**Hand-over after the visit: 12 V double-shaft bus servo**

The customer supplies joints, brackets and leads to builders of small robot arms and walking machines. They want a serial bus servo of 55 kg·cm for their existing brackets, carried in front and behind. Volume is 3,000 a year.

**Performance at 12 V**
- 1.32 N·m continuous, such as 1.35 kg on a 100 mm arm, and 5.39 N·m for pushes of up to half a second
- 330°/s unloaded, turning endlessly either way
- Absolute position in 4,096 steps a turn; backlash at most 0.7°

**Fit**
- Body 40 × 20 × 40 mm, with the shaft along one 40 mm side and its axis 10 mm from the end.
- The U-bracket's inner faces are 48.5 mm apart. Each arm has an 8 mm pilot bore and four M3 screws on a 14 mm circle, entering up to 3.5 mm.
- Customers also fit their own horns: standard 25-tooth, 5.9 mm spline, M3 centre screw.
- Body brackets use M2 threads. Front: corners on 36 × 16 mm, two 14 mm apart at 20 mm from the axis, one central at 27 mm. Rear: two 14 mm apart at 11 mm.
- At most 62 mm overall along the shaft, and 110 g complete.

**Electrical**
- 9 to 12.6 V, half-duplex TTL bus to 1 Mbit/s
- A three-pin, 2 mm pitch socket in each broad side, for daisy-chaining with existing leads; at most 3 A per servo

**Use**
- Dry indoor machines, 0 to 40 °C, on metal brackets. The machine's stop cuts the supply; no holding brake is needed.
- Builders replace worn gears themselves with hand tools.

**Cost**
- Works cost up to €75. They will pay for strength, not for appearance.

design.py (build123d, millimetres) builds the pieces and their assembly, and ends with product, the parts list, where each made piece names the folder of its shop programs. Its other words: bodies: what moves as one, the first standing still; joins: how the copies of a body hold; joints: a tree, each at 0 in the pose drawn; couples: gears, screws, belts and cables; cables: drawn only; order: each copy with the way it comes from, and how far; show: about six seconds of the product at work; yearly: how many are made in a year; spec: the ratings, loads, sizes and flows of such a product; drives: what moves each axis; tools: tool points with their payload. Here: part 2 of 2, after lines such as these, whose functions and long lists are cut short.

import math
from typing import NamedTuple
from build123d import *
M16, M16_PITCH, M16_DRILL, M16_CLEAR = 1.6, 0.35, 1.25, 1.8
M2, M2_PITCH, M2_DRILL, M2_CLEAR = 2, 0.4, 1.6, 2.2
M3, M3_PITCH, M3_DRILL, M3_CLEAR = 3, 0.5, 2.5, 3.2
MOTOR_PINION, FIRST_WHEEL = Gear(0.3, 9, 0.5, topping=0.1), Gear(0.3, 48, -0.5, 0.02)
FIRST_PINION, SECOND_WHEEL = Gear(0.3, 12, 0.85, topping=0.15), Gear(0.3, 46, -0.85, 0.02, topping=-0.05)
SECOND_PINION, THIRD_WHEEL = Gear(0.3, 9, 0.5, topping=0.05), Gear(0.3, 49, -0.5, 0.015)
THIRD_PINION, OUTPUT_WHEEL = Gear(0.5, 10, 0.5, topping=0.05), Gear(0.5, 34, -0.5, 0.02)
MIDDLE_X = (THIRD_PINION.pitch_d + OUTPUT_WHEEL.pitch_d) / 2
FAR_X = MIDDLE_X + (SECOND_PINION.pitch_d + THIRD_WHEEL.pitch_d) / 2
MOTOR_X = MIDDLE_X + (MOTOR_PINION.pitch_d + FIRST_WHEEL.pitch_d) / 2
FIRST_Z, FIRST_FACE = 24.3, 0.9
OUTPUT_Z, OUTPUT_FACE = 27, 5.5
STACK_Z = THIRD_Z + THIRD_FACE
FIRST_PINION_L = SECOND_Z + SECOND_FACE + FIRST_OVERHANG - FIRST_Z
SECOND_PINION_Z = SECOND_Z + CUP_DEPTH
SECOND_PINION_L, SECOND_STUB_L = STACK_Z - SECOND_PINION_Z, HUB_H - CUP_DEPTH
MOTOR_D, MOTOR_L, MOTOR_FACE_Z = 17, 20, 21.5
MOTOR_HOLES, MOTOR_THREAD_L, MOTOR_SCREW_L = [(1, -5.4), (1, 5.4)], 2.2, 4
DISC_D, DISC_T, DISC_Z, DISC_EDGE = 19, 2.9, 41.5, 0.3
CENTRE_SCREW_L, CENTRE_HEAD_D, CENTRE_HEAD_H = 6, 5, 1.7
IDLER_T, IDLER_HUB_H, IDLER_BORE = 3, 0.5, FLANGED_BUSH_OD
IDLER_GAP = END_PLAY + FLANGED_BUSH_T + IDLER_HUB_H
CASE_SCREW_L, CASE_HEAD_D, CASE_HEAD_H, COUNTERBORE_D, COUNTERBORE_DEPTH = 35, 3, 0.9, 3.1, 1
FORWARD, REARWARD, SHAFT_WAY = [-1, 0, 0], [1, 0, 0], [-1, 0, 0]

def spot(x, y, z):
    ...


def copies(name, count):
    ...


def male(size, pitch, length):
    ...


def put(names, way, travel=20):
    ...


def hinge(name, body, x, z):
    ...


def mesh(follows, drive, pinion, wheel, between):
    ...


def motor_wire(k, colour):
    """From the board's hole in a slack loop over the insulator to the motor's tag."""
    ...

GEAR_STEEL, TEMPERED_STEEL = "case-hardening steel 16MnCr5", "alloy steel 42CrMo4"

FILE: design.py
MOTOR = "coreless DC motor 17 x 20, shaft 1.5 with flat, class F, 12 V, 20800 rpm, 1.75 ohm, rated 5 mN m at 1 A, peak 21 mN m at 4 A"
BEARING = "ball bearing 618/6 open, 6 x 13 x 3.5, static rating 440 N"
BUS_SOCKET = "TE HPI 440055-3 side-entry socket, 3 pins, 2 mm pitch, 3 A"  # JST's own bears only 2 A

product = {
    "name": "12 V double-shaft serial bus servo, 55 kg cm",
    "yearly": 3000,
    "pieces": {
        "Front cover": {"folder": "front_cover", "material": "aluminium 6061-T6", "finish": "#30343e anodised aluminium"},
        "Middle case": {"folder": "middle_case", "material": "aluminium 6061-T6", "finish": "#e62a44 anodised aluminium"},
        "Rear cover": {"folder": "rear_cover", "material": "aluminium 6061-T6", "finish": "#30343e anodised aluminium"},
        "Output gear": {"folder": "output_gear", "material": GEAR_STEEL, "finish": "steel"},
        "Third wheel": {"folder": "third_wheel", "material": GEAR_STEEL, "finish": "steel"},
        "Third pinion": {"folder": "third_pinion", "material": GEAR_STEEL, "finish": "steel"},
        "Second wheel": {"folder": "second_wheel", "material": GEAR_STEEL, "finish": "steel"},
        "Second pinion": {"folder": "second_pinion", "material": GEAR_STEEL, "finish": "steel"},
        "First wheel": {"folder": "first_wheel", "material": GEAR_STEEL, "finish": "steel"},
        "First pinion": {"folder": "first_pinion", "material": GEAR_STEEL, "finish": "steel"},
        "Motor pinion": {"folder": "motor_pinion", "material": TEMPERED_STEEL, "finish": "steel"},
        "Middle bush": {"folder": "middle_bush", "material": "phosphor bronze", "finish": "bronze"},
        "Far bush": {"folder": "far_bush", "material": "phosphor bronze", "finish": "bronze"},
        "Output disc": {"folder": "output_disc", "material": "stainless steel 303", "finish": "stainless steel"},
        "Idler": {"folder": "idler", "material": "aluminium 6061-T6", "finish": "aluminium"},
        "Magnet carrier": {"folder": "magnet_carrier", "material": "aluminium 6061-T6", "finish": "aluminium"},
        "Board spacer": {"folder": "board_spacer", "material": "aluminium 6061-T6", "finish": "aluminium"},
        "Insulator": {"folder": "insulator", "material": "PET", "finish": "white plastic"},
        "Sensor board": {"folder": "sensor_board", "material": "FR4", "finish": "green plastic"},
        "Control board": {"folder": "control_board", "material": "FR4", "finish": "green plastic"},
        "Motor can": {"bought": MOTOR, "material": "steel", "finish": "nickel", "grams": 17, "threads": [
            {"male": False, "d": M16, "pitch": M16_PITCH, "from": [x, y, 0], "to": [x, y, -MOTOR_THREAD_L]} for x, y in MOTOR_HOLES]},
        "Motor shaft": {"bought": MOTOR, "material": "stainless steel", "finish": "steel", "grams": 0.3},
        "Motor winding": {"bought": MOTOR, "material": "copper", "finish": "copper", "grams": 2.2},
        "Motor cap": {"bought": MOTOR, "material": "PA66", "finish": "black plastic", "grams": 0.6},
        "Bearing outer ring": {"bought": BEARING, "material": "bearing steel", "finish": "steel", "grams": 1.35},
        "Bearing inner ring": {"bought": BEARING, "material": "bearing steel", "finish": "steel", "grams": 0.52},
        "Idler bush": {"bought": "flanged plain bush 5 x 6 x 6, flange 10, plastic", "material": "filled pa6 with solid lubricant", "finish": "dark grey plastic", "grams": 0.11},
        "Idler washer": {"bought": "ISO7089 M3", "finish": "zinc steel"},
        "Magnet": {"bought": "disc magnet 5 x 2, NdFeB N35SH, magnetised across its diameter", "material": "neodymium", "finish": "nickel", "grams": 0.29},
        "Encoder chip": {"bought": "AS5600 magnetic angle sensor, 12 bit, SOIC-8", "material": "epoxy", "finish": "black plastic", "grams": 0.08},
        "Socket housing": {"bought": BUS_SOCKET, "material": "PA66", "finish": "white plastic", "grams": 0.12},
        "Socket pins": {"bought": BUS_SOCKET, "material": "brass, tinned", "finish": "tin", "grams": 0.07},
        "Board header": {"bought": "pin header 2 x 4, 2 mm pitch, 2 A a pin", "material": "PA6 and brass", "finish": "black plastic", "grams": 0.2},
        "Board receptacle": {"bought": "socket strip 2 x 4, 2 mm pitch, 2 A a pin", "material": "PA6 and bronze", "finish": "black plastic", "grams": 0.25},
        "Centre screw": {"bought": "pan head screw M3 x 6, cross recess, head 5, nickel-plated", "material": "steel", "finish": "nickel", "grams": 0.48, "threads": male(M3, M3_PITCH, CENTRE_SCREW_L)},
        "Case screw": {"bought": "small pan head screw M2 x 35, cross recess, head 3", "material": "steel", "finish": "blackened steel", "grams": 0.75, "threads": male(M2, M2_PITCH, CASE_SCREW_L)},
        "Motor screw": {"bought": "ISO7045 M1.6x4", "finish": "zinc steel"},
        "Board screw": {"bought": "ISO7045 M1.6x14", "finish": "zinc steel"},
    },
    "bodies": {
        "case": ["Middle case-1"],
        "output": ["Output gear-1", *copies("Bearing inner ring", 2), "Output disc-1", "Centre screw-1", "Magnet carrier-1", "Magnet-1"],
        "third gear": ["Third pinion-1", "Third wheel-1"],
        "second gear": ["Second pinion-1", "Second wheel-1"],
        "first gear": ["First pinion-1", "First wheel-1"],
        "rotor": ["Motor shaft-1", "Motor winding-1", "Motor pinion-1"],
        "idler": ["Idler-1", "Idler bush-1"],
    },
    "joins": [  # the screws into shaft, idler boss, motor and front cover go in with thread locker
        ["Middle bush-1", "Middle case-1", "press"], ["Far bush-1", "Middle case-1", "press"],
        ["Middle bush-2", "Front cover-1", "press"], ["Far bush-2", "Front cover-1", "press"],
        ["Bearing outer ring-1", "Middle case-1", "press"], ["Bearing outer ring-2", "Front cover-1", "press"],
        ["Motor pinion-1", "Motor shaft-1", "glue"],  # the flat drives; retaining compound keeps it on
        # the stubs' teeth drive, with 45 MPa on their flanks at stall; the press centres the wheels
        ["First pinion-1", "First wheel-1", "press"], ["Second pinion-1", "Second wheel-1", "press"], ["Third pinion-1", "Third wheel-1", "press"],
        ["Output disc-1", "Output gear-1", "press"],
        ["Board spacer-1", "Sensor board-1", "press"], ["Board spacer-2", "Sensor board-1", "press"],
        ["Magnet carrier-1", "Output gear-1", "glue"], ["Magnet-1", "Magnet carrier-1", "glue"],  # epoxy for 150 C
        ["Idler bush-1", "Idler-1", "press"],  # the bush is sold oversize and is drawn as fitted
        ["Insulator-1", "Rear cover-1", "glue"],
        ["Socket pins-1", "Sensor board-1", "solder"], ["Socket pins-2", "Sensor board-1", "solder"],
        ["Encoder chip-1", "Sensor board-1", "solder"], ["Board header-1", "Sensor board-1", "solder"],
        ["Board receptacle-1", "Control board-1", "solder"],
    ],
    "joints": [  # no stop anywhere: the output turns all round, and the controller counts 7 turns each way
        hinge("output", "output", 0, OUTPUT_Z + OUTPUT_FACE / 2),
        hinge("third gear", "third gear", MIDDLE_X, (FIRST_Z + STACK_Z) / 2),
        hinge("second gear", "second gear", FAR_X, SECOND_PINION_Z + SECOND_PINION_L / 2),
        hinge("first gear", "first gear", MIDDLE_X, FIRST_Z + FIRST_PINION_L / 2),
        hinge("rotor", "rotor", MOTOR_X, MOTOR_FACE_Z),
        hinge("idler", "idler", 0, -IDLER_GAP - IDLER_T / 2),
    ],
    "couples": [
        mesh("third gear", "output", THIRD_PINION, OUTPUT_WHEEL, ["Third pinion-1", "Output gear-1"]),
        mesh("second gear", "third gear", SECOND_PINION, THIRD_WHEEL, ["Second pinion-1", "Third wheel-1"]),
        mesh("first gear", "second gear", FIRST_PINION, SECOND_WHEEL, ["First pinion-1", "Second wheel-1"]),
        mesh("rotor", "first gear", MOTOR_PINION, FIRST_WHEEL, ["Motor pinion-1", "First wheel-1"]),
    ],
    # 4 A in the motor give 20.7 mN m after its own friction, and 5.6 N m at the output through greased gears of 72% efficiency
    "drives": [{"joint": "output", "by": ["Motor can-1", "Motor shaft-1"], "rated": 1.32, "peak": 5.39, "speed": 330, "brake": False}],
    "tools": [{"on": "Output disc-1", "at": spot(0, 0, DISC_Z + DISC_T), "payload_kg": 1.35}],
    # Rails: VIN, 9 to 12.6 V from either bus socket, 0.8 A rated and 3 A at stall, passed on to the other socket and
    #   through the header (two pins for plus, three for ground); +3V3, 30 mA, from a regulator on each board.
    # Motor: a bridge of four transistors, chopped to 4 A at most, when it draws 2.7 A from 12 V; the red and the black wire below, 26 AWG PTFE,
    #   are soldered at both ends before the rear cover goes on, and are slack enough for the control board to be unplugged.
    # Encoder: AS5600 on the sensor board; I2C through the header to the STM32G031.
    # Current (shunt and INA180), supply voltage (divider) and temperature (thermistor facing the motor): analogue inputs of the controller.
    # The winding heats by 33 K a second at 4 A and bears 155 C. The firmware, which is not part of this design, adds the heat of the
    #   measured current to the thermistor's reading and folds back to 1 A at 130 C, after 1 s of stall if the servo is hot;
    #   it drops the torque with the case at 70 C, which the rated load reaches only without a metal bracket to cool it
    # Bus: half-duplex TTL on the sockets' S pin, through the header to the buffer.
    # There is no brake, fan or stop button: the machine's stop cuts VIN. The bus lead ends at a socket.
    "cables": [motor_wire(0, "black plastic"), motor_wire(1, "red plastic")],
    # Grease: 0.4 g of synthetic PAO grease with PTFE and EP additives, NLGI 2, -40 to 130 C, goes on all four meshes, into the
    #   four bushes and the first pinion's bore, and into both ball bearings, each as it is fitted
    "order": [
        put(["Middle case-1"], FORWARD),
        put(["Middle bush-1", "Far bush-1"], FORWARD),
        put(["Bearing outer ring-1", "Bearing inner ring-1"], FORWARD),
        {"group": "motor", "steps": [{"put": ["Motor can-1", "Motor cap-1", "Motor winding-1", "Motor shaft-1"]}, put(["Motor pinion-1"], FORWARD)]},
        put(["@motor"], REARWARD, 30),
        put(copies("Motor screw", 2), FORWARD),
        {"group": "first gear", "steps": [{"put": ["First wheel-1"]}, put(["First pinion-1"], FORWARD)]},
        {"put": ["@first gear"], "path": [[0, 0, 2.4], [-20, 0, 0]]},  # slid in under the tower
        {"group": "second gear", "steps": [{"put": ["Second wheel-1"]}, put(["Second pinion-1"], FORWARD)]},
        put(["@second gear"], FORWARD),
        {"group": "output", "steps": [{"put": ["Output gear-1"]}, put(["Magnet carrier-1"], REARWARD), put(["Magnet-1"], REARWARD)]},
        put(["@output"], FORWARD, 30),
        {"group": "third gear", "steps": [{"put": ["Third wheel-1"]}, put(["Third pinion-1"], REARWARD)]},
        put(["@third gear"], FORWARD),  # its journal passes through the first gear
        {"group": "front cover", "steps": [{"put": ["Front cover-1"]}, put(["Middle bush-2", "Far bush-2"], REARWARD),
                                           put(["Bearing outer ring-2", "Bearing inner ring-2"], REARWARD)]},
        put(["@front cover"], FORWARD, 25),
        {"group": "sensor board", "steps": [{"put": ["Sensor board-1"]}, put(["Encoder chip-1"], FORWARD), put(["Board header-1"], REARWARD),
                                            put(["Socket housing-1", "Socket pins-1"], REARWARD), put(["Socket housing-2", "Socket pins-2"], REARWARD),
                                            put(copies("Board spacer", 2), REARWARD)]},
        put(["@sensor board"], REARWARD),
        {"group": "control board", "steps": [{"put": ["Control board-1"]}, put(["Board receptacle-1"], FORWARD)]},
        put(["@control board"], REARWARD),
        put(copies("Board screw", 2), REARWARD),
        {"group": "rear cover", "steps": [{"put": ["Rear cover-1"]}, put(["Insulator-1"], FORWARD)]},
        put(["@rear cover"], REARWARD),
        put(copies("Case screw", 4), REARWARD, 40),
        {"group": "idler", "steps": [{"put": ["Idler-1"]}, put(["Idler bush-1"], FORWARD)]},
        put(["@idler"], REARWARD),
        put(["Idler washer-1"], REARWARD),
        put(["Centre screw-2"], REARWARD),
        put(["Output disc-1"], FORWARD),
        put(["Centre screw-1"], FORWARD),
    ],
    "show": [
        {"move": {"output": 90, "idler": 90}, "seconds": 1},
        {"move": {"output": -90, "idler": -90}, "seconds": 1.5},
        {"move": {"output": 360, "idler": 360}, "seconds": 2, "steady": True},
        {"move": {"output": 0, "idler": 0}, "seconds": 2},
    ],
    "spec": {"grams": 85, "volts": 12, "watts": 9.6, "mates": [["Output disc-1", "PCD 14"], ["Idler-1", "PCD 14"]],
             "loads": [{"joint": "output", "newton_metres": 1.32}, {"joint": "output", "newton_metres": 5.39}]},
}
